**Kick-off memo: adjustable wrench, 300 mm class**

Plumbers, vehicle mechanics and assembly fitters want one tool in place of a roll of fixed spanners. We will make an adjustable wrench with a comfortable grip for the trade counter and the DIY wall. Plan on 100,000 a year.

**What it must do**
- Fit hexagons from 8 to 36 mm across flats, and square heads.
- Work where the handle can swing only 50 degrees, turning the tool over between pulls if need be.
- Give 100 N·m on a 19 mm hexagon with a pull of no more than 500 N, the hand about 50 mm from the handle's end. This is daily work.
- Bear the class's proof load, 515 N·m on a 32 mm hexagon, without breaking, and stay usable.
- Keep the jaw faces parallel within 0.3 mm, so that corners are not rounded.
- Be set by the thumb of the holding hand, with less than 5 N. The setting must survive load and shaking.
- Show its opening in millimetres and inches.

**Limits**
- Length at most 360 mm, mass at most 1 kg.
- Head at most 21 mm thick and jaw tips at most 14 mm, for pipe unions and close-set nuts.
- It hangs on a 6 mm shop peg.
- It lives in oil, grease and rain. The grip must not slip in an oily hand, or shift on the handle.

**Money**
Works cost at most €8.50, for a shelf price near €25.

**Shop and suppliers**
We have a press shop, machining, plastics moulding, heat treatment, forging and finishing. Regular suppliers cover castings, plating, sintered parts, tube, laser cutting, springs, fasteners and packaging.

**Design reasoning**

**What the brief loads**

1. **Jaw force.** A 32 mm hexagon has 18.5 mm flats, and its corners bear about one flat apart. The proof load therefore puts 515 N·m / 18.5 mm = 27.8 kN on each jaw. Pulled toward the sliding jaw, that jaw is loaded 27.8 mm out from the rail and the fixed jaw 9.3 mm out. Pulled the other way, the places swap.

2. **Handle length.** With the hand 230 mm along the handle, the lever to a 19 mm hexagon is about 236 mm, so 100 N·m needs 424 N. The tool comes out at 321 mm overall. More length would add mass and invite overload.

**An angle for hexagons and squares**

3. **Jaws at 22.5 degrees to the handle.** Turning the tool over shifts the handle by twice the jaw angle.
   - At 15 degrees a hexagon needs 30 degrees of swing, but a square needs 60, over the 50 allowed.
   - At 22.5 degrees both need 45.

4. **Opening of 40 mm.** This takes the 36 mm hexagon with room to slip it on. The fixed jaw's throat has a slanted corner, with 3.2 mm radii, that clears the hexagon's side.

**Keeping the sliding jaw straight**

5. **A round bar in a keyhole track.** The bar is 10.75 mm in an 11 mm bore. A 7.25 mm neck passes through a 7.5 mm slot to the rails. The bar cannot lift out, and the neck stops it rolling. A T-slot as wide would leave the same cheeks, (18.8 − 11) / 2 = 3.9 mm each side. However, it puts sharp corners beside the loaded lips and needs slow T-cutter passes. The keyhole needs a drill, a reamer and a broach.

6. **The tipping couple.** The jaw load acts about 43 mm from the rack's teeth. The shoulders press on the rails at one end and the bar pulls on the lips at the other, about 46 mm apart. That gives 27.8 × 43 / 46 = 26 kN at each end, before the worm's sideways push adds to the load on the lips.
   - The neck runs on as a rib to the bar's inner end. Under the rack the section is 14.2 mm deep; the bar alone would leave 7.6 mm.
   - A 45-degree gusset with a 5 mm radius joins jaw to rib. The fixed jaw has a slanted pocket for it, so the jaws still close.

7. **Play instead of grinding.** Grinding a slotted bore nearly 80 mm long after hardening does not suit the cost aim. Track and guide run as hardened, with 0.25 mm of play for the quench's warp. The shoulders stand 0.03 mm off the rails, so they seat before the bar bottoms.

**A setting that stays put**

8. **A single-start worm and rack.** The lead is 4.73 mm on a mean working diameter of 15.75 mm, which gives 5.5 degrees. Steel on steel holds to about 8.5 degrees at a friction of 0.15, and to about 6 where oil brings it down to 0.1; friction at the worm's end face helps. Two starts would halve the 8.4 turns of full travel, but at 10.8 degrees the thread alone would no longer hold the load. Module 1.5 suits a stock rack cutter.

9. **Worm size.** At 18 mm across, the worm stands slightly out of the tapering head on both sides, where the thumb finds its knurl. A recess behind it gives the thumb room. Three or four teeth carry the load from about 12 mm of opening upward, and fewer when nearly closed, where fasteners are small.

10. **Thrust.** The worm's end face bears on about 92 mm² of the window wall, which the thumb recesses cut back near the head's sides: 27.8 kN / 92 mm² = about 300 MPa on average. The teeth push off the worm's axis, so the peak toward the rack is higher and belongs in the sums for strengthening the window. The window's corners nearest the track have 4 mm radii to lead this force into the cheeks.

11. **Drag.** A spring in the worm's end pushes it against that same wall, taking up 0.15 mm of end play. With 0.7 mm wire, three active coils and 2.85 mm of compression it gives about 6 N. At a friction of 0.15 that is under 1 N at the worm's rim.

12. **Worm pin.** A 5.9 mm pin crosses the window. Its M8 × 1 head screws down onto a shoulder seat, below the surface, with thread locker. It can be removed for service.

**Strength within 1 kg**

13. **A forged frame in 42CrMo4 at 45 HRC.** With the lever taken as only 230 mm, to be safe, the hand pulls 515 / 0.23 = 2.24 kN at proof. At the shank's waist that gives 2.24 kN × 130 mm / 800 mm³ = about 360 MPa. Mild steel would bend.
    - Cutting the frame from 19 mm plate loses on mass: a 24 × 210 mm shank alone is 0.75 kg.
    - Forging puts 19 mm over the track, 11.7 mm at the tips and 11 mm thinning to 7.5 mm along the shank, with a sunk web.

14. **Blackening, not chrome plating.** It adds about 1 µm, so the track keeps its play, and it suits the cost aim. The sides and gripping faces are ground bright. Oil does the rest of the rust protection.

**A grip that cannot slide off**

15. **Hard core, soft skin.** Polypropylene alone is slippery when oily. Soft material alone would be 4 to 5 mm thick on each face and would squirm. So a polypropylene core builds up the shank, and 2 mm of thermoplastic elastomer covers it. The core locks into the sunk web and through the shank's eye. It lines a 19.5 × 9 mm hang hole, and shows as a collar and two oval pads.

**Making 100,000 a year**

- **Frame:** drop forge with 6-degree draft; drill and ream track and pin hole; mill face, rails and window; broach slot and window; mark scales, figures and units deep enough to outlast the grinding; harden, blacken, grind. The window is pierced short of the track, so the drill runs in solid metal.
- **Sliding jaw:** drop forge in 42CrMo4; mill the whole guide in one set-up, then the face; cut the rack; harden, blacken, grind.
- **Worm:** turn from 42CrMo4 bar, knurl, ream, thread, harden, blacken.
- **Pin:** cold head from 42CrMo4 wire, roll the thread, saw the slot, harden, blacken.
- **Grip:** two injection shots over the shank. The core's mould holds the steel by its neck, edges and tip; the second shot covers the edge marks and the tip.
- **Bought:** spring and thread locker.

**Assembly**

1. Mould the core over the finished frame's shank, then the soft skin.
2. Slide the jaw into the track from the end away from the fixed jaw.
3. Put the spring into the worm and press it flush.
4. Lower the worm along the window's rear wall, threads in line with the rack's gaps, then move it 1.4 mm forward into mesh.
5. Pass the pin through and screw it onto its seat with thread locker.
6. Oil the track, worm and bright faces; run the full travel.
7. Gauge each wrench: thumb force under 5 N, jaw faces parallel within 0.3 mm at the tip. Hold back any that fails.

**Check against the brief**

| Target | Verdict |
|---|---|
| Hexagons 8 to 36 mm, squares | Met: opens 0 to 40 mm |
| Swing 50° | Met: 45° |
| 100 N·m with 500 N, daily | Pull met: 424 N. Daily work not yet met: the frame around the window must first be strengthened, then pass the life test |
| Proof 515 N·m | Not shown: the jaw's guide and the track's lips must first be worked out, then tested |
| Faces parallel within 0.3 mm | To be tested: play alone opens them 0.16 mm under load, and tips them up to 0.26 mm the other way when unloaded |
| Thumb force under 5 N | Met by calculation for the spring's drag, under 1 N; jaw friction to be tested |
| Setting holds | Self-locking by angle; shaking to be tested |
| Scales | Met: 1 mm and 1/16 in steps. Bare marks would have to be counted, so the long ones carry figures about 2 mm high and each side its unit, cut in the same marking step |
| Length 360 mm | Met: 321 mm |
| Mass 1 kg | Met: about 0.86 kg from the pieces' volumes, which leaves 0.14 kg for strengthening the frame |
| Head 21 mm, tips 14 mm | Met: 19 and 11.7 mm |
| 6 mm peg | Met: hole 9 mm at its narrowest |
| Oil, rain, firm grip | To be tested |
| €8.50 | Not costed: pieces, labour and the strengthened frame must be priced before release; the as-hardened track, blackening and forging to near shape serve it |

**Weak spots**
- At proof the gusset, rack roots, window corners and throat should yield locally. I estimate a permanent set of 0.02 to 0.06 mm at the faces. A test that allows no set would fail it, so the buyer must be asked what set still counts as usable; the answer isn't in yet. Nor is it shown that the yielding stays local: the guide beside the gusset, bent by the lips' 26 kN and more, and the lips themselves must be calculated, and thickened if they yield right through.
- Heavy pulls the wrong way shorten the life of the window's corner. Turning the tool over makes every second pull such a one, and a head that breaks in mid-pull can injure the user. So before release the frame around the window must be worked out and strengthened for daily pulls both ways, and pass the daily-life test in both, at some cost in mass. The model still has the frame without this strengthening.
- The quench's bow must fit within the play, so a rare wrench will run tight or loose. Each one is therefore gauged for thumb force and jaw tip as the last step of assembly, and held back if it fails, which adds a few seconds' work.
- The pin's bending beside the spring pocket, under a sideways push of about 10 kN at proof, is still to be calculated before release, and needs watching in the proof test.

design.py (build123d, millimetres) builds the pieces and their assembly, and ends with product, the parts list, where each made piece names the folder of its shop programs. Its other words: bodies: what moves as one, the first standing still; joins: how the copies of a body hold; joints: a tree, each at 0 in the pose drawn; holds_by: the pair that keeps a setting, or hand, or load; stops: copies that meet at the end of a range; couples: gears, screws, belts and cables; springs: their two ends; order: each copy with the way it comes from, and how far; show: about six seconds of the product at work; yearly: how many are made in a year; spec: the ratings, loads, sizes and flows of such a product.

FILE: design.py
"""Adjustable wrench, 300 mm class, with a two-material grip."""
from functools import cache
from math import asin, cos, degrees, pi, radians, sin, tan

from build123d import *


# Steel pieces: the origin is where the fixed jaw's face meets the rail; X runs along that face, Y along the rail.
# The grip's X runs along the handle. Z = 0 is the middle plane, and the parting of dies and moulds.
HEAD_ANGLE, HANDLE_OFFSET = 22.5, 9
CAPACITY, OPENING = 40, 38.5  # the jaws take ISO 272 hexagons to 36 across flats
RIDGE_X = 13.5
HEAD_T, TAPER, NECK_TAPER = 19, 4, 5
DRAFT, HOLE_DRAFT, CORNER_R, EDGE_R, FORGE_STOCK, SIDE_STOCK = 6, 7, 2.5, 1, 2, 0.3  # of the forgings

# Head: each arc is start, middle, end
TIP_X, RAIL_END, THROAT_X, THROAT_Y, THROAT_R = -39, -63, -4, -8, 3.2
THROAT = [(TIP_X - 5, 0), (THROAT_X, 0), (0, THROAT_Y), (0, RAIL_END - 5)]
FIXED_BACK = [(20.5, 23.5), (-6, 22.5), (TIP_X, 4)]
SHOULDER_MID, HEEL, NECK_START, NECK_MID = (38, -7.5), (13, -54.5), (36, -50), (52, -49)
PANEL_DEPTH, PANEL_DRAFT = 1, 20
FIXED_PANEL = [(-42, 9.5), (-13.5, 9.5), (-4, 26), (-42, 26)]
SHOULDER_PANEL = [(15.5, 26), (22.5, -8.5), (45, -8.5), (45, 26)]
WINDOW_Y, WINDOW_END, WINDOW_L, WINDOW_R = -30, 34, 20, 1.5
CHEEK_R = 4  # the window's front corners, under the bevel, lead the worm's thrust into the cheeks
RECESS_END, RECESS_FLOOR, RECESS_R, RECESS_DRAFT, RECESS_INSET = 41.5, 4.5, 4.5, 12, 0.2
BEVEL_X = 11.5  # on the side of the rail, the recess slopes in at 45 degrees
SCALE_ZERO, TICK_DEPTH, TICK_SHORT, TICK_LONG = -13, 0.2, 2.5, 4
INCH_SCALE = (25.4 / 16, 25, 4)  # step, ticks, every how many is long
MM_SCALE = (1, 41, 5)  # on the back
FIGURE_X, FIGURE_SIZE = TICK_LONG + 0.6, 2.8  # figures about 2 mm high, beside the long marks
INCH_FIGURES = ("0 in", "1/4", "1/2", "3/4", "1", "1 1/4", "1 1/2")
MM_FIGURES = ("0 mm", "5", "10", "15", "20", "25", "30", "35", "40")

# Shank: along the handle, and half its width
NECK_TOP, NECK_BOTTOM = (64, 12.5), (80, 13)
WAIST, EYE_ARC, SHANK_END = (100, 11.5), [(220, 13.5), (250, 11.5), (275, 4.5)], 279
NECK_T, EYE_T = 11, 7
WEB_X, WEB_L, WEB_W, WEB_T, WEB_DRAFT, WEB_R = 138, 84, 11, 6, 30, 1.5

# Keyhole track, and the sliding jaw that runs in it
TRACK_X, BORE_D, SLOT_X, SLOT_W, PLAY = 12, 11, -0.5, 7.5, 0.25  # track and guide run as hardened: the play takes up the quench's warp
BAR_D, GUIDE_T, SHOULDER_X = BORE_D - PLAY, SLOT_W - PLAY, -0.03  # the shoulders meet the rails before the bar bottoms in the bore
ROOT_X, ROOT_R, SHOULDER_Y, TAIL_X, TAIL_Y = -7, 1.5, -12, 9, -28
SLIDING_BACK, SLIDING_HEEL = [(TIP_X - 0.5, -1), (-20, -15.5), (0, -23.5)], (4, -25)
SLIDING_PANEL = [(-42, -25), (-5, -25), (-14, -8.5), (-42, -8.5)]
POINTER_X, POINTER_R = -2, 1.6
GUSSET_X, GUSSET_R = -4, 5  # the gusset leaves the jaw's face at 45 degrees
NOSE_X, NOSE_Y, NOSE_R = 0.1, 22.5, 8.5  # it sweeps on as a rib that fills the slot, to the bar's inner end
ROOM_Y, ROOM_R, ROOM_TIP_X = 5.5, 3, 2  # the gusset's room under the fixed jaw
GUIDE_EDGE = [(TIP_X - 5, 0), (GUSSET_X, 0), (NOSE_X, NOSE_X - GUSSET_X), (NOSE_X, NOSE_Y)]
ROOT_EDGE = [(2 * ROOT_X - SHOULDER_X, -SHOULDER_Y), (SHOULDER_X, SHOULDER_Y)]

# Worm and rack: one start, right hand; the lead angle of 5.5 degrees locks itself
WORM_X, WORM_D, WORM_ROOT_D, FLANK, CREST = 23.5, 18, 13, 20, 1.2
MODULE = 1.5
END_PLAY, TIP_GAP, BACKLASH, GAP_R, GAPS = 0.15, 0.25, 0.1, 0.3, 11
WORM_END_D, WORM_CHAMFER = 12.8, 1.5  # coned ends, so that the thread runs out blunt
KNURL_COUNT, KNURL_DEPTH = 70, 0.2
WORM_L, WORM_Y = WINDOW_L - END_PLAY, WINDOW_Y - WINDOW_L / 2
RACK_ROOT_X, RACK_TIP_X = WORM_X - WORM_D / 2 - TIP_GAP, WORM_X - WORM_ROOT_D / 2 - TIP_GAP
LEAD_ANGLE = degrees(asin(MODULE / (WORM_D / 2 + WORM_X - RACK_TIP_X)))
LEAD = pi * MODULE / cos(radians(LEAD_ANGLE))
PIN_HOLE_D, PIN_PLAY, POCKET_D, POCKET_DEPTH = 6, 0.1, 8.5, 5  # frame and worm are reamed alike
PIN_D, PIN_L, PIN_Y, PIN_ROOM, PIN_CHAMFER = PIN_HOLE_D - PIN_PLAY, 37, -51, 1, 0.5
THREAD_D, THREAD_PITCH, THREAD_L, DRIVE_W, DRIVE_DEPTH = 8, 1, 6.5, 1.2, 2  # ISO 261 M8 x 1, with a screwdriver slot
SEAT_D, SEAT_Y, SHOULDER_D = THREAD_D - THREAD_PITCH, -41.5, 6.8  # the pin's shoulder is tightened on the floor of the tapped hole
SPOT_D, SPOT_Y, TAP_Y, PIN_HOLE_Y = 8.3, PIN_Y - 0.3, SEAT_Y - 1.5 * THREAD_PITCH, PIN_Y + PIN_L + PIN_ROOM
SPRING_D, WIRE, COILS, SPRING_FREE = 8, 0.7, 3, 8
SPRING_FITTED = POCKET_DEPTH + END_PLAY

# Grip sections: x, width, thickness, fullness (0.55 an ellipse, 1 nearly square), slant
SLANT, GRIP_DRAFT = 27, 3
SKIN, HANG_LINING = 2, 2
COLLAR = [(70, 30.5, 15, 1, SLANT), (73, 35.5, 19, 1, SLANT), (85, 33.5, 19, 1, SLANT)]
GRIP = [COLLAR[-1], (102, 32.5, 18.5, 0.95, 16), (124, 34, 18.5, 0.9, 6), (148, 35.5, 18.5, 0.9, 0), (172, 37, 18.5, 0.9, 0),
        (196, 37.5, 18.5, 0.9, 0), (220, 37, 18, 0.9, 0), (240, 35.5, 17, 0.9, 0), (253, 33, 16.5, 0.9, 0),
        (264, 27.5, 16, 0.9, 0), (273, 21, 15, 0.9, 0), (279, 14, 12.5, 0.8, 0), (282, 8, 8, 0.65, 0)]
GRIP_END = 283
CORE_END, NOTCH_X, NOTCH_Y, NOTCH_W = 277, (130, 170), 9.5, 2  # the core's mould holds the shank by its tip and by both edges
GATE_Y = COLLAR[1][1] / 2  # a flat on the core's last bump takes its gate
OVAL_X, OVAL_L, OVAL_W, OVAL_DRAFT = 230, 91.5, 30, 1
HANG_X, HANG_L, HANG_W, HANG_DRAFT, HANG_R = 259, 19.5, 9, 3, 1
BUMP_X, BUMP_PITCH, BUMP_Y, BUMP_R, BUMP_H = 110, 41, (14.5, 15.5, 16.5), 3.5, 7.5

HANDLE = Rot(0, 0, -HEAD_ANGLE) * Pos(0, -HANDLE_OFFSET)  # the grip's place on the frame
SLOPE, NECK_SLOPE, FLANK_SLOPE = tan(radians(TAPER)), tan(radians(NECK_TAPER)), tan(radians(FLANK))
FRONT_FACE = Plane((RIDGE_X, 0, HEAD_T / 2), (1, 0, SLOPE), (-SLOPE, 0, 1))
BACK_FACE = Plane((RIDGE_X, 0, -HEAD_T / 2), (1, 0, -SLOPE), (-SLOPE, 0, -1))
NECK_FACE = Plane((RIDGE_X, 0, HEAD_T / 2), (1, 0, -NECK_SLOPE), (NECK_SLOPE, 0, 1))


def face_z(x):
    """Height of the ground side face."""
    return HEAD_T / 2 - (RIDGE_X - x) * SLOPE


def shank(side, *points):
    """Points along one edge of the shank, in the frame."""
    return [(HANDLE * Pos(x, side * y)).position for x, y in points]


def gap_width(x):
    """Width of a rack gap at x."""
    return CREST + BACKLASH + 2 * (x - WORM_X + WORM_D / 2) * FLANK_SLOPE


def groove_width(d):
    """Width of the worm's groove at that diameter."""
    return LEAD - CREST - (WORM_D - d) * FLANK_SLOPE


# Fully open, the rack's uncut end meets the worm's end face.
LAST_GAP_Y = WORM_Y + WORM_L + CAPACITY - gap_width(WORM_X - WORM_END_D / 2) / 2


def top_rim(part):
    """The edges between a forging's face and its drafted sides."""
    sides = [e for f in part.faces() if abs(f.normal_at().Z) < 0.3 for e in f.edges()]
    return [e for f in part.faces() if f.normal_at().Z > 0.3 for e in f.edges() if e in sides]


def panel(face, corners):
    """The room of a sunk panel in a side face."""
    with BuildPart() as room:
        with BuildSketch(face.offset(-PANEL_DEPTH)):
            Polygon(*[(x - RIDGE_X, y) for x, y in corners], align=None)
        extrude(amount=3 * PANEL_DEPTH, taper=-PANEL_DRAFT)
    return room.part


def opening(front, rear, length, front_r, rear_r):
    """An outline round the worm, with its own radius at each end."""
    with BuildSketch() as outline:
        with Locations((front, WINDOW_Y)):
            Rectangle(rear - front, length, align=(Align.MIN, Align.CENTER))
        fillet(outline.vertices().group_by(Axis.X)[0], front_r)
        fillet(outline.vertices().group_by(Axis.X)[-1], rear_r)
    return outline.sketch


def oval(x, length, width, draft):
    """An oval through the handle that widens by its draft from the parting toward both faces."""
    with BuildPart() as prism:
        for z in (-HEAD_T, 0, HEAD_T):
            grow = abs(z) * tan(radians(draft))
            with BuildSketch(Plane.XY.offset(z)), Locations((x, 0)):
                Ellipse(length / 2 + grow, width / 2 + grow)
        loft(ruled=True)
    return prism.part


def scale_grooves(step, count, every):
    """The V-grooves of a scale along the rail."""
    with BuildPart() as grooves:
        for k in range(count):
            length = TICK_SHORT if k % every else TICK_LONG
            with BuildSketch(Plane((length, SCALE_ZERO - k * step, face_z(length)), (0, 1, 0), FRONT_FACE.x_dir)):
                Polygon((0, -TICK_DEPTH), (2 * TICK_DEPTH, TICK_DEPTH), (-2 * TICK_DEPTH, TICK_DEPTH), align=None)
            extrude(amount=-length - 1)
    return grooves.part


def scale_figures(face, figures, step, count, every):
    """The figures beside a scale's long marks, upright as seen from that side."""
    with BuildPart() as cut:
        with BuildSketch(face.offset(-TICK_DEPTH)):
            for k, figure in zip(range(0, count, every), figures):
                with Locations((FIGURE_X - RIDGE_X, (SCALE_ZERO - k * step) * face.y_dir.Y)):
                    Text(figure, FIGURE_SIZE, font_style=FontStyle.BOLD, align=(Align.MIN, Align.CENTER))
        extrude(amount=3 * TICK_DEPTH)
    return cut.part


@cache
def frame_forging():
    """Fixed jaw, head and shank as they leave the dies, with stock on the faces that are cut."""
    neck_x, crown_x = RIDGE_X + (HEAD_T - NECK_T) / 2 / NECK_SLOPE, RIDGE_X - SIDE_STOCK / (SLOPE + NECK_SLOPE)
    stock = FORGE_STOCK
    with BuildPart() as forging:
        with BuildSketch() as outline:
            with BuildLine():
                Polyline(FIXED_BACK[-1], (TIP_X, -stock), (THROAT_X - stock / 2, -stock), (-stock, THROAT_Y), (-stock, RAIL_END), HEEL, NECK_START)
                ThreePointArc(NECK_START, NECK_MID, *shank(-1, NECK_BOTTOM))
                for side, neck in ((-1, NECK_BOTTOM), (1, NECK_TOP)):
                    Polyline(*shank(side, neck, WAIST, EYE_ARC[0]))
                    ThreePointArc(*shank(side, *EYE_ARC))
                ThreePointArc(*shank(-1, EYE_ARC[-1]), *shank(1, (SHANK_END, 0), EYE_ARC[-1]))
                ThreePointArc(*shank(1, NECK_TOP), SHOULDER_MID, FIXED_BACK[0])
                ThreePointArc(*FIXED_BACK)
            make_face()
            fillet(outline.vertices(), CORNER_R)
        extrude(amount=HEAD_T, taper=DRAFT)
        # Thickest over the track, thinning toward the tip and the eye
        with BuildSketch(Plane.XZ):
            Polygon((TIP_X - 5, 0), (SHANK_END, 0), (SHANK_END, EYE_T / 2), (neck_x, NECK_T / 2), (crown_x, face_z(crown_x) + SIDE_STOCK),
                    (TIP_X - 5, face_z(TIP_X - 5) + SIDE_STOCK), align=None)
        extrude(amount=SHANK_END, both=True, mode=Mode.INTERSECT)
        fillet(top_rim(forging.part), EDGE_R)
        add([panel(FRONT_FACE, FIXED_PANEL), panel(NECK_FACE, SHOULDER_PANEL)], mode=Mode.SUBTRACT)
        # Thumb recess and bevel; the window is pierced short, so that the track is drilled in solid metal
        for z, front_r in ((RECESS_FLOOR, CHEEK_R), (HEAD_T / 2 + 1, CORNER_R)):
            grow = (z - RECESS_FLOOR) * tan(radians(RECESS_DRAFT))
            with BuildSketch(Plane.XY.offset(z)):
                add(opening(BEVEL_X + HEAD_T / 2 - z, RECESS_END + grow, WINDOW_L + 2 * (grow - RECESS_INSET), front_r, RECESS_R + grow))
        loft(ruled=True, mode=Mode.SUBTRACT)
        with BuildSketch():
            add(opening(TRACK_X + BORE_D / 2 + stock, WINDOW_END - stock, WINDOW_L - 2 * stock, CORNER_R, CORNER_R))
        extrude(amount=RECESS_FLOOR, taper=-HOLE_DRAFT, mode=Mode.SUBTRACT)
        # The shank's sunk web and its eye key the grip
        with BuildSketch(Plane(HANDLE).offset(WEB_T / 2)), Locations((WEB_X, 0)):
            SlotOverall(WEB_L, WEB_W)
        extrude(amount=NECK_T / 2, taper=-WEB_DRAFT, mode=Mode.SUBTRACT)
        fillet(forging.edges(Select.LAST), WEB_R)
        add(HANDLE * oval(HANG_X, HANG_L + 2 * HANG_LINING, HANG_W + 2 * HANG_LINING, HOLE_DRAFT), mode=Mode.SUBTRACT)
        mirror(about=Plane.XY)
    return forging.part


def make_frame():
    with BuildPart() as frame:
        add(frame_forging())
        # Gripping face, the corner for a hexagon, and the rail
        with BuildSketch() as mouth:
            Polygon(*THROAT, (THROAT[0][0], THROAT[-1][1]), align=None)
            fillet(mouth.vertices().sort_by_distance((0, 0, 0))[:2], THROAT_R)
        extrude(amount=HEAD_T, both=True, mode=Mode.SUBTRACT)
        for face in (FRONT_FACE, BACK_FACE):
            split(bisect_by=face, keep=Keep.BOTTOM)
        with BuildSketch():
            add(opening(RIDGE_X, WINDOW_END, WINDOW_L, CHEEK_R, WINDOW_R))
        extrude(amount=HEAD_T, both=True, mode=Mode.SUBTRACT)
        # The keyhole track runs right through the head
        with BuildSketch(Plane.XZ), Locations((TRACK_X, 0)):
            Circle(BORE_D / 2)
            Rectangle(TRACK_X - SLOT_X, SLOT_W, align=(Align.MAX, Align.CENTER))
        extrude(amount=-RAIL_END, both=True, mode=Mode.SUBTRACT)
        # Room for the gusset, on its slant, under the root of the fixed jaw
        with BuildSketch(Plane((ROOM_TIP_X, ROOM_Y + ROOM_TIP_X, 0), (1, -1, 0), (-1, -1, 0))), Locations((-ROOM_R, 0)):
            RectangleRounded(5 * ROOM_R, SLOT_W, ROOM_R, align=(Align.MIN, Align.CENTER))
        extrude(amount=HEAD_T, mode=Mode.SUBTRACT)
        # Pin hole: spot-faced, tapped down to a seat, then reamed in line on both sides of the window
        with BuildSketch(), Locations((WORM_X, 0)):
            Polygon((0, RAIL_END), (SPOT_D / 2, RAIL_END), (SPOT_D / 2, SPOT_Y), (THREAD_D / 2, SPOT_Y), (THREAD_D / 2, TAP_Y), (SEAT_D / 2, TAP_Y),
                    (SEAT_D / 2, SEAT_Y), (PIN_HOLE_D / 2, SEAT_Y), (PIN_HOLE_D / 2, PIN_HOLE_Y + 0.5), (0, PIN_HOLE_Y + 1.5), align=None)
        revolve(axis=Axis((WORM_X, 0, 0), (0, 1, 0)), mode=Mode.SUBTRACT)
        add([scale_grooves(*INCH_SCALE), scale_grooves(*MM_SCALE).mirror(Plane.XY)], mode=Mode.SUBTRACT)
        add([scale_figures(FRONT_FACE, INCH_FIGURES, *INCH_SCALE), scale_figures(BACK_FACE, MM_FIGURES, *MM_SCALE)], mode=Mode.SUBTRACT)
    return frame.part


@cache
def jaw_forging():
    """The sliding jaw as it leaves the dies, with a flat pad for its guide."""
    stock, tip = FORGE_STOCK, SLIDING_BACK[0][0]
    pad_x, pad_z = TRACK_X + BAR_D / 2 + stock, (BAR_D + stock) / 2
    with BuildPart() as forging:
        with BuildSketch() as outline:
            with BuildLine():
                ThreePointArc(*SLIDING_BACK)
                Polyline(SLIDING_BACK[-1], SLIDING_HEEL, (TAIL_X, TAIL_Y - stock), (pad_x, TAIL_Y - stock), (pad_x, NOSE_Y + stock),
                         (NOSE_X - stock, NOSE_Y + stock), (NOSE_X - stock, NOSE_X - GUSSET_X + 1.5 * stock), (GUSSET_X - stock / 2, stock),
                         (tip, stock), SLIDING_BACK[0])
            make_face()
            fillet(outline.vertices(), stock)
        extrude(amount=HEAD_T / 2 + SIDE_STOCK, taper=DRAFT)
        with BuildSketch(Plane.XZ) as side:
            Polygon((tip - 5, 0), (pad_x + 5, 0), (pad_x + 5, pad_z), (4 * stock, pad_z), (0, face_z(0) + SIDE_STOCK),
                    (tip - 5, face_z(tip - 5) + SIDE_STOCK), align=None)
            fillet(side.vertices().filter_by_position(Axis.X, -stock, TRACK_X), CORNER_R)
        extrude(amount=2 * NOSE_Y, both=True, mode=Mode.INTERSECT)
        fillet(top_rim(forging.part), EDGE_R)
        add(panel(FRONT_FACE, SLIDING_PANEL), mode=Mode.SUBTRACT)
        mirror(about=Plane.XY)
    return forging.part


def make_sliding_jaw():
    # What is cut away to leave the shoulders, the flat neck and the round bar
    with BuildPart() as relief:
        with BuildSketch(Plane.XY.offset(GUIDE_T / 2)):
            Polygon(*ROOT_EDGE, (TRACK_X, SHOULDER_Y), (TRACK_X, -SHOULDER_Y), align=None)
        extrude(amount=HEAD_T)
        fillet(relief.edges().group_by(Axis.Z)[0].sort_by(Axis.X)[0], ROOT_R)
        with Locations((SHOULDER_X, 0, GUIDE_T / 2)):
            Box(TRACK_X - SHOULDER_X, 4 * NOSE_Y, HEAD_T, align=(Align.MIN, Align.CENTER, Align.MIN))
        with Locations((TRACK_X, 0, 0)):
            Box(BAR_D, 4 * NOSE_Y, HEAD_T, align=(Align.MIN, Align.CENTER, Align.CENTER))
        mirror(about=Plane.XY)
        with BuildSketch(Plane.XZ), Locations((TRACK_X, 0)):
            Circle(BAR_D / 2)
        extrude(amount=2 * NOSE_Y, both=True, mode=Mode.SUBTRACT)
    # The pointer is a three-sided pit
    with BuildPart() as pointer:
        with BuildSketch(Plane.XY.offset(face_z(POINTER_X) + POINTER_R / 2)) as rim, Locations((POINTER_X, SCALE_ZERO)):
            RegularPolygon(2 * POINTER_R, 3)
        loft([rim.sketch.face(), Vertex(POINTER_X, SCALE_ZERO, face_z(POINTER_X) - POINTER_R / 2)])
    with BuildPart() as jaw:
        add(jaw_forging())
        # Gripping face, gusset and both ends of the bar
        with BuildSketch() as mouth:
            Polygon(*GUIDE_EDGE, (WORM_X, NOSE_Y), (WORM_X, NOSE_Y + 5), (TIP_X - 5, NOSE_Y + 5), align=None)
            for corner, radius in zip(GUIDE_EDGE[1:], (GUSSET_R, NOSE_R)):
                fillet(mouth.vertices().sort_by_distance(corner)[0], radius)
            with Locations((TRACK_X, TAIL_Y)):
                Rectangle(2 * BAR_D, 5, align=(Align.CENTER, Align.MAX))
        extrude(amount=HEAD_T, both=True, mode=Mode.SUBTRACT)
        add(relief.part, mode=Mode.SUBTRACT)
        for face in (FRONT_FACE, BACK_FACE):
            split(bisect_by=face, keep=Keep.BOTTOM)
        # Rack: flat-topped teeth at the worm's lead angle; the inner end stays round as the stop
        with BuildSketch(), Locations((RACK_TIP_X, LAST_GAP_Y)):
            Rectangle(BAR_D, GAPS * LEAD, align=(Align.MIN, Align.MAX))
        extrude(amount=BAR_D, both=True, mode=Mode.SUBTRACT)
        top = TRACK_X + BORE_D / 2
        with BuildSketch() as gaps:
            with Locations(*[(0, LAST_GAP_Y - k * LEAD) for k in range(GAPS)]):
                Polygon((RACK_ROOT_X, gap_width(RACK_ROOT_X) / 2), (RACK_ROOT_X, -gap_width(RACK_ROOT_X) / 2),
                        (top, -gap_width(top) / 2), (top, gap_width(top) / 2), align=None)
            fillet(gaps.vertices().group_by(Axis.X)[0], GAP_R)
        extrude(amount=BAR_D, dir=(0, sin(radians(LEAD_ANGLE)), cos(radians(LEAD_ANGLE))), both=True, mode=Mode.SUBTRACT)
        add([pointer.part, pointer.part.mirror(Plane.XY)], mode=Mode.SUBTRACT)
    return jaw.part

def make_worm():
    root, out = WORM_ROOT_D, WORM_D + 1
    with BuildPart() as turn:
        with BuildSketch(Plane.XZ):
            Polygon((root / 2, -groove_width(root) / 2), (out / 2, -groove_width(out) / 2),
                    (out / 2, groove_width(out) / 2), (root / 2, groove_width(root) / 2), align=None)
        sweep(path=Edge.make_helix(LEAD, LEAD, root / 2), is_frenet=True)
    with BuildPart() as worm:
        with BuildSketch(Plane.YZ):
            Polygon((0, 0), (WORM_END_D / 2, 0), (WORM_D / 2, WORM_CHAMFER), (WORM_D / 2, WORM_L - WORM_CHAMFER),
                    (WORM_END_D / 2, WORM_L), (0, WORM_L), align=None)
        revolve(axis=Axis.Z)
        with Locations((0, 0, WORM_L)):
            CounterBoreHole(PIN_HOLE_D / 2, POCKET_D / 2, POCKET_DEPTH)  # the spring's pocket
        for k in range(-1, int(WORM_L / LEAD) + 1):
            add(Pos(0, 0, k * LEAD) * turn.part, mode=Mode.SUBTRACT)
        # Straight knurl on the crest
        with BuildSketch(), PolarLocations(WORM_D / 2 + KNURL_DEPTH, KNURL_COUNT, start_angle=1):
            Polygon((-2 * KNURL_DEPTH, 0), (0, -1.8 * KNURL_DEPTH), (0, 1.8 * KNURL_DEPTH), align=None)
        extrude(amount=WORM_L, mode=Mode.SUBTRACT)
    return worm.part


def make_worm_pin():
    head_r, shoulder_r, seat, r, c = THREAD_D / 2, SHOULDER_D / 2, SEAT_Y - PIN_Y, PIN_D / 2, PIN_CHAMFER
    with BuildPart() as pin:
        with BuildSketch(Plane.XZ):
            Polygon((0, 0), (head_r - c, 0), (head_r, c), (head_r, THREAD_L), (shoulder_r, THREAD_L + head_r - shoulder_r),
                    (shoulder_r, seat), (r, seat), (r, PIN_L - c), (r - c, PIN_L), (0, PIN_L), align=None)
        revolve(axis=Axis.Z)
        Box(2 * THREAD_D, DRIVE_W, 2 * DRIVE_DEPTH, mode=Mode.SUBTRACT)
    return pin.part

def make_worm_spring():
    with BuildPart() as spring:
        with BuildSketch():
            Circle(SPRING_D / 2)
            Circle(SPRING_D / 2 - WIRE, mode=Mode.SUBTRACT)
        extrude(amount=SPRING_FITTED)
    return spring.part


def grip_section(x, width, thickness, full, slant):
    """A rounded section across the handle, drafted from the parting."""
    w, h = width / 2 / cos(radians(slant)), thickness / 2
    lean = w - h * tan(radians(GRIP_DRAFT))
    with BuildSketch(Plane(Pos(x, 0) * Rot(0, 0, slant) * Plane.YZ.location)) as section:
        with BuildLine():
            for s in (1, -1):
                Bezier((s * w, 0), (s * lean, s * full * h), (s * full * w, s * h), (0, s * h))
                Bezier((0, s * h), (-s * full * w, s * h), (-s * lean, s * full * h), (-s * w, 0))
        make_face()
    return section.sketch.face()


@cache
def grip_body(inset=0):
    """The grip behind the collar, with its three bumps, less a layer of that thickness."""
    sections = []
    for x, width, thickness, full, slant in GRIP:
        nose = max(0, (x - HANG_X) / (GRIP_END - HANG_X))  # toward the end, the layer lies more along than across
        across = 2 * inset * (1 - nose ** 4 * 0.7)
        sections.append(grip_section(x - inset * nose, width - across, thickness - across, full, slant))
    with BuildPart() as body:
        loft([*sections, Vertex(GRIP_END - inset, 0, 0)])
        for k, y in enumerate(BUMP_Y):
            centre = (BUMP_X + k * BUMP_PITCH, y - inset, 0)
            with BuildSketch(Plane(centre, (0, 1, 0), (1, 0, 0))):
                Ellipse(BUMP_R, BUMP_H - inset)
                Rectangle(BUMP_R, 2 * BUMP_H, align=(Align.MAX, Align.CENTER), mode=Mode.INTERSECT)
            revolve(axis=Axis(centre, (0, 0, 1)))
    return body.part


def shank_holders():
    """Where the core's mould bears on the shank; the soft grip fills these places and keys into them."""
    with BuildPart() as holders:
        with BuildSketch():
            with Locations(*[(x, side * 2 * NOTCH_Y) for x in NOTCH_X for side in (1, -1)]):
                RectangleRounded(NOTCH_W, 2 * NOTCH_Y, NOTCH_W / 4)
            with Locations((CORE_END, 0)):
                Rectangle(GRIP_END - CORE_END, OVAL_W, align=(Align.MIN, Align.CENTER))
        extrude(amount=HEAD_T / 2, taper=-1)
        mirror(about=Plane.XY)
    return holders.part


@cache
def core_sleeve():
    """The part of the core that lies under the soft grip."""
    with BuildPart() as sleeve:
        add(grip_body(SKIN))
        add(shank_holders(), mode=Mode.SUBTRACT)
        split(bisect_by=Plane.XZ.offset(-GATE_Y))
    return sleeve.part


def grip_collar():
    with BuildPart() as collar:
        loft([grip_section(*row) for row in COLLAR], ruled=True)
    return collar.part


@cache
def core_outside():
    """The hard core as its mould forms it: two oval pads, the sleeve, the collar and the hang hole."""
    with BuildPart() as core:
        add(grip_body())
        add(oval(OVAL_X, OVAL_L, OVAL_W, -OVAL_DRAFT), mode=Mode.INTERSECT)
        add(oval(HANG_X, HANG_L, HANG_W, HANG_DRAFT), mode=Mode.SUBTRACT)
        fillet([e for e in core.edges(Select.NEW) if e.length > HANG_W], HANG_R)
        with BuildPart():
            add(core_sleeve())
            add(oval(HANG_X, HANG_L + 3 * HANG_R, HANG_W + 3 * HANG_R, HANG_DRAFT), mode=Mode.SUBTRACT)
        add(grip_collar())
    return core.part


def make_grip_core():
    with BuildPart() as core:
        add(core_outside())
        add(HANDLE.inverse() * frame_forging(), mode=Mode.SUBTRACT)
    return core.part


def make_soft_grip():
    with BuildPart() as skin:
        add(grip_body())
        add(oval(OVAL_X, OVAL_L, OVAL_W, -OVAL_DRAFT), mode=Mode.SUBTRACT)
        add(core_sleeve(), mode=Mode.SUBTRACT)
        add(HANDLE.inverse() * frame_forging(), mode=Mode.SUBTRACT)
    return skin.part


ON_GRIP = Pos(0, 0, HEAD_T / 2)
ON_HEAD = ON_GRIP * HANDLE.inverse()
ALONG_RAIL = Rot(-90, 0, 0)
TURN = 360 / LEAD  # degrees of the worm for each millimetre of the jaw
WORM_PHASE = TURN * (WORM_Y + OPENING - LAST_GAP_Y)  # the crest stands in the middle of the rack's gaps
SPRING_Y = WORM_Y + WORM_L - POCKET_DEPTH

if __name__ == "__main__":
    assembly = Compound(children=[
        ON_HEAD * make_frame(),  # Frame-1
        ON_HEAD * Pos(0, -OPENING) * make_sliding_jaw(),  # Sliding jaw-1
        ON_HEAD * Pos(WORM_X, WORM_Y) * ALONG_RAIL * Rot(0, 0, WORM_PHASE) * make_worm(),  # Worm-1
        ON_HEAD * Pos(WORM_X, PIN_Y) * ALONG_RAIL * make_worm_pin(),  # Worm pin-1
        ON_HEAD * Pos(WORM_X, SPRING_Y) * ALONG_RAIL * make_worm_spring(),  # Worm spring-1
        ON_GRIP * make_grip_core(),  # Grip core-1
        ON_GRIP * make_soft_grip(),  # Soft grip-1
    ])


def at(x, y):
    """A point of the head's middle plane, in the product."""
    return list((ON_HEAD * Pos(x, y)).position)


def way(x, y):
    """A direction of the head, in the product."""
    return list(Vector(x, y).rotate(Axis.Z, HEAD_ANGLE))


TRAVEL = [OPENING - CAPACITY, OPENING]
# Proof load: 515 N m on a hexagon 32 across flats, whose corners bear a flat's length apart
PROOF_TORQUE, HEX_FLAT, HAND_X = 515000, 18.5, 230
# The forgings are black all over, neck and panels too; only the sides and gripping faces are ground bright
FORGED = {"material": "alloy steel 42CrMo4", "finish": "ground steel", "inside": "blackened steel"}

product = {
    "name": "Adjustable wrench, 300 mm",
    "yearly": 100000,
    "pieces": {
        "Frame": {"folder": "frame", **FORGED,
                  "threads": [{"male": False, "d": THREAD_D, "pitch": THREAD_PITCH, "from": [WORM_X, SPOT_Y, 0], "to": [WORM_X, TAP_Y, 0]}]},
        "Sliding jaw": {"folder": "sliding_jaw", **FORGED},
        "Worm": {"folder": "worm", "material": "alloy steel 42CrMo4", "finish": "blackened steel"},
        "Worm pin": {"folder": "worm_pin", "material": "alloy steel 42CrMo4", "finish": "blackened steel",
                     "threads": [{"male": True, "d": THREAD_D, "pitch": THREAD_PITCH, "from": [0, 0, 0], "to": [0, 0, THREAD_L]}]},
        "Worm spring": {"folder": "worm_spring", "material": "spring steel", "finish": "steel"},
        "Grip core": {"folder": "grip_core", "material": "PP", "finish": "#f7d81a plastic"},
        "Soft grip": {"folder": "soft_grip", "material": "TPE", "finish": "black rubber"},
    },
    "bodies": {"frame": ["Frame-1", "Worm pin-1", "Worm spring-1", "Grip core-1", "Soft grip-1"], "worm": ["Worm-1"], "jaw": ["Sliding jaw-1"]},
    "joins": [["Grip core-1", "Frame-1", "overmould"], ["Soft grip-1", "Grip core-1", "overmould"],
              ["Worm pin-1", "Frame-1", "glue"]],  # the pin is screwed onto its seat, and the glue is a thread locker
    "joints": [
        {"name": "worm", "type": "hinge", "on": "frame", "moves": "worm", "at": at(WORM_X, WINDOW_Y), "axis": way(0, -1),
         "range": [TURN * t for t in TRAVEL], "holds_by": ["Worm spring-1", "Worm-1"]},
        {"name": "jaw", "type": "slide", "on": "frame", "moves": "jaw", "at": at(TRACK_X, WINDOW_Y), "axis": way(0, 1), "range": TRAVEL},
    ],
    "couples": [{"follows": "jaw", "drive": "worm", "ratio": 1 / TURN, "between": ["Sliding jaw-1", "Worm-1"]}],
    "stops": [{"joint": "jaw", "at": TRAVEL[0], "between": ["Sliding jaw-1", "Worm-1"]},
              {"joint": "jaw", "at": TRAVEL[1], "between": ["Sliding jaw-1", "Frame-1"]}],
    "springs": [{"copy": "Worm spring-1", "from": ["worm", at(WORM_X, SPRING_Y)], "to": ["frame", at(WORM_X, SPRING_Y + SPRING_FITTED)]}],
    "order": [
        {"put": ["Frame-1"]},
        # Core and soft grip are moulded in place, one after the other, and not slid on
        {"put": ["Grip core-1"], "from": [1, 0, 0], "travel": 225},
        {"put": ["Soft grip-1"], "from": [1, 0, 0], "travel": 210},
        {"put": ["Sliding jaw-1"], "from": way(0, -1), "travel": 60},
        {"group": "worm and spring", "steps": [{"put": ["Worm-1"]}, {"put": ["Worm spring-1"], "from": way(0, 1), "travel": 10}]},
        # The worm drops in along the window's rear wall, then moves forward into mesh
        {"put": ["@worm and spring"], "path": [way(1.4, 0), [0, 0, 25]]},
        # The pin is screwed in for its last turns, and track, worm and bright faces are then oiled
        {"put": ["Worm pin-1"], "from": way(0, -1), "travel": 45},
    ],
    "show": [{"move": {"worm": TURN * OPENING}, "seconds": 3}, {"move": {"worm": TURN * (OPENING - 24)}, "seconds": 2},
             {"move": {"worm": 0}, "seconds": 1.2}],
    "spec": {
        "size": [321, None, HEAD_T], "grams": 860,
        "work": [{"drive": "worm", "by": "finger", "out": "jaw", "travel": CAPACITY}],
        # Pulled toward the sliding jaw, the hexagon bears near that jaw's tip and at the fixed jaw's root
        "loads": [{"on": "Sliding jaw-1", "newtons": PROOF_TORQUE / HEX_FLAT, "way": way(0, -1), "at": at(-1.5 * HEX_FLAT, -OPENING)},
                  {"on": "Frame-1", "newtons": PROOF_TORQUE / HEX_FLAT, "way": way(0, 1), "at": at(-HEX_FLAT / 2, 0)},
                  {"on": "Frame-1", "newtons": PROOF_TORQUE / HAND_X, "way": [0, -1, 0], "at": [HAND_X, 0, HEAD_T / 2]}],
    },
}
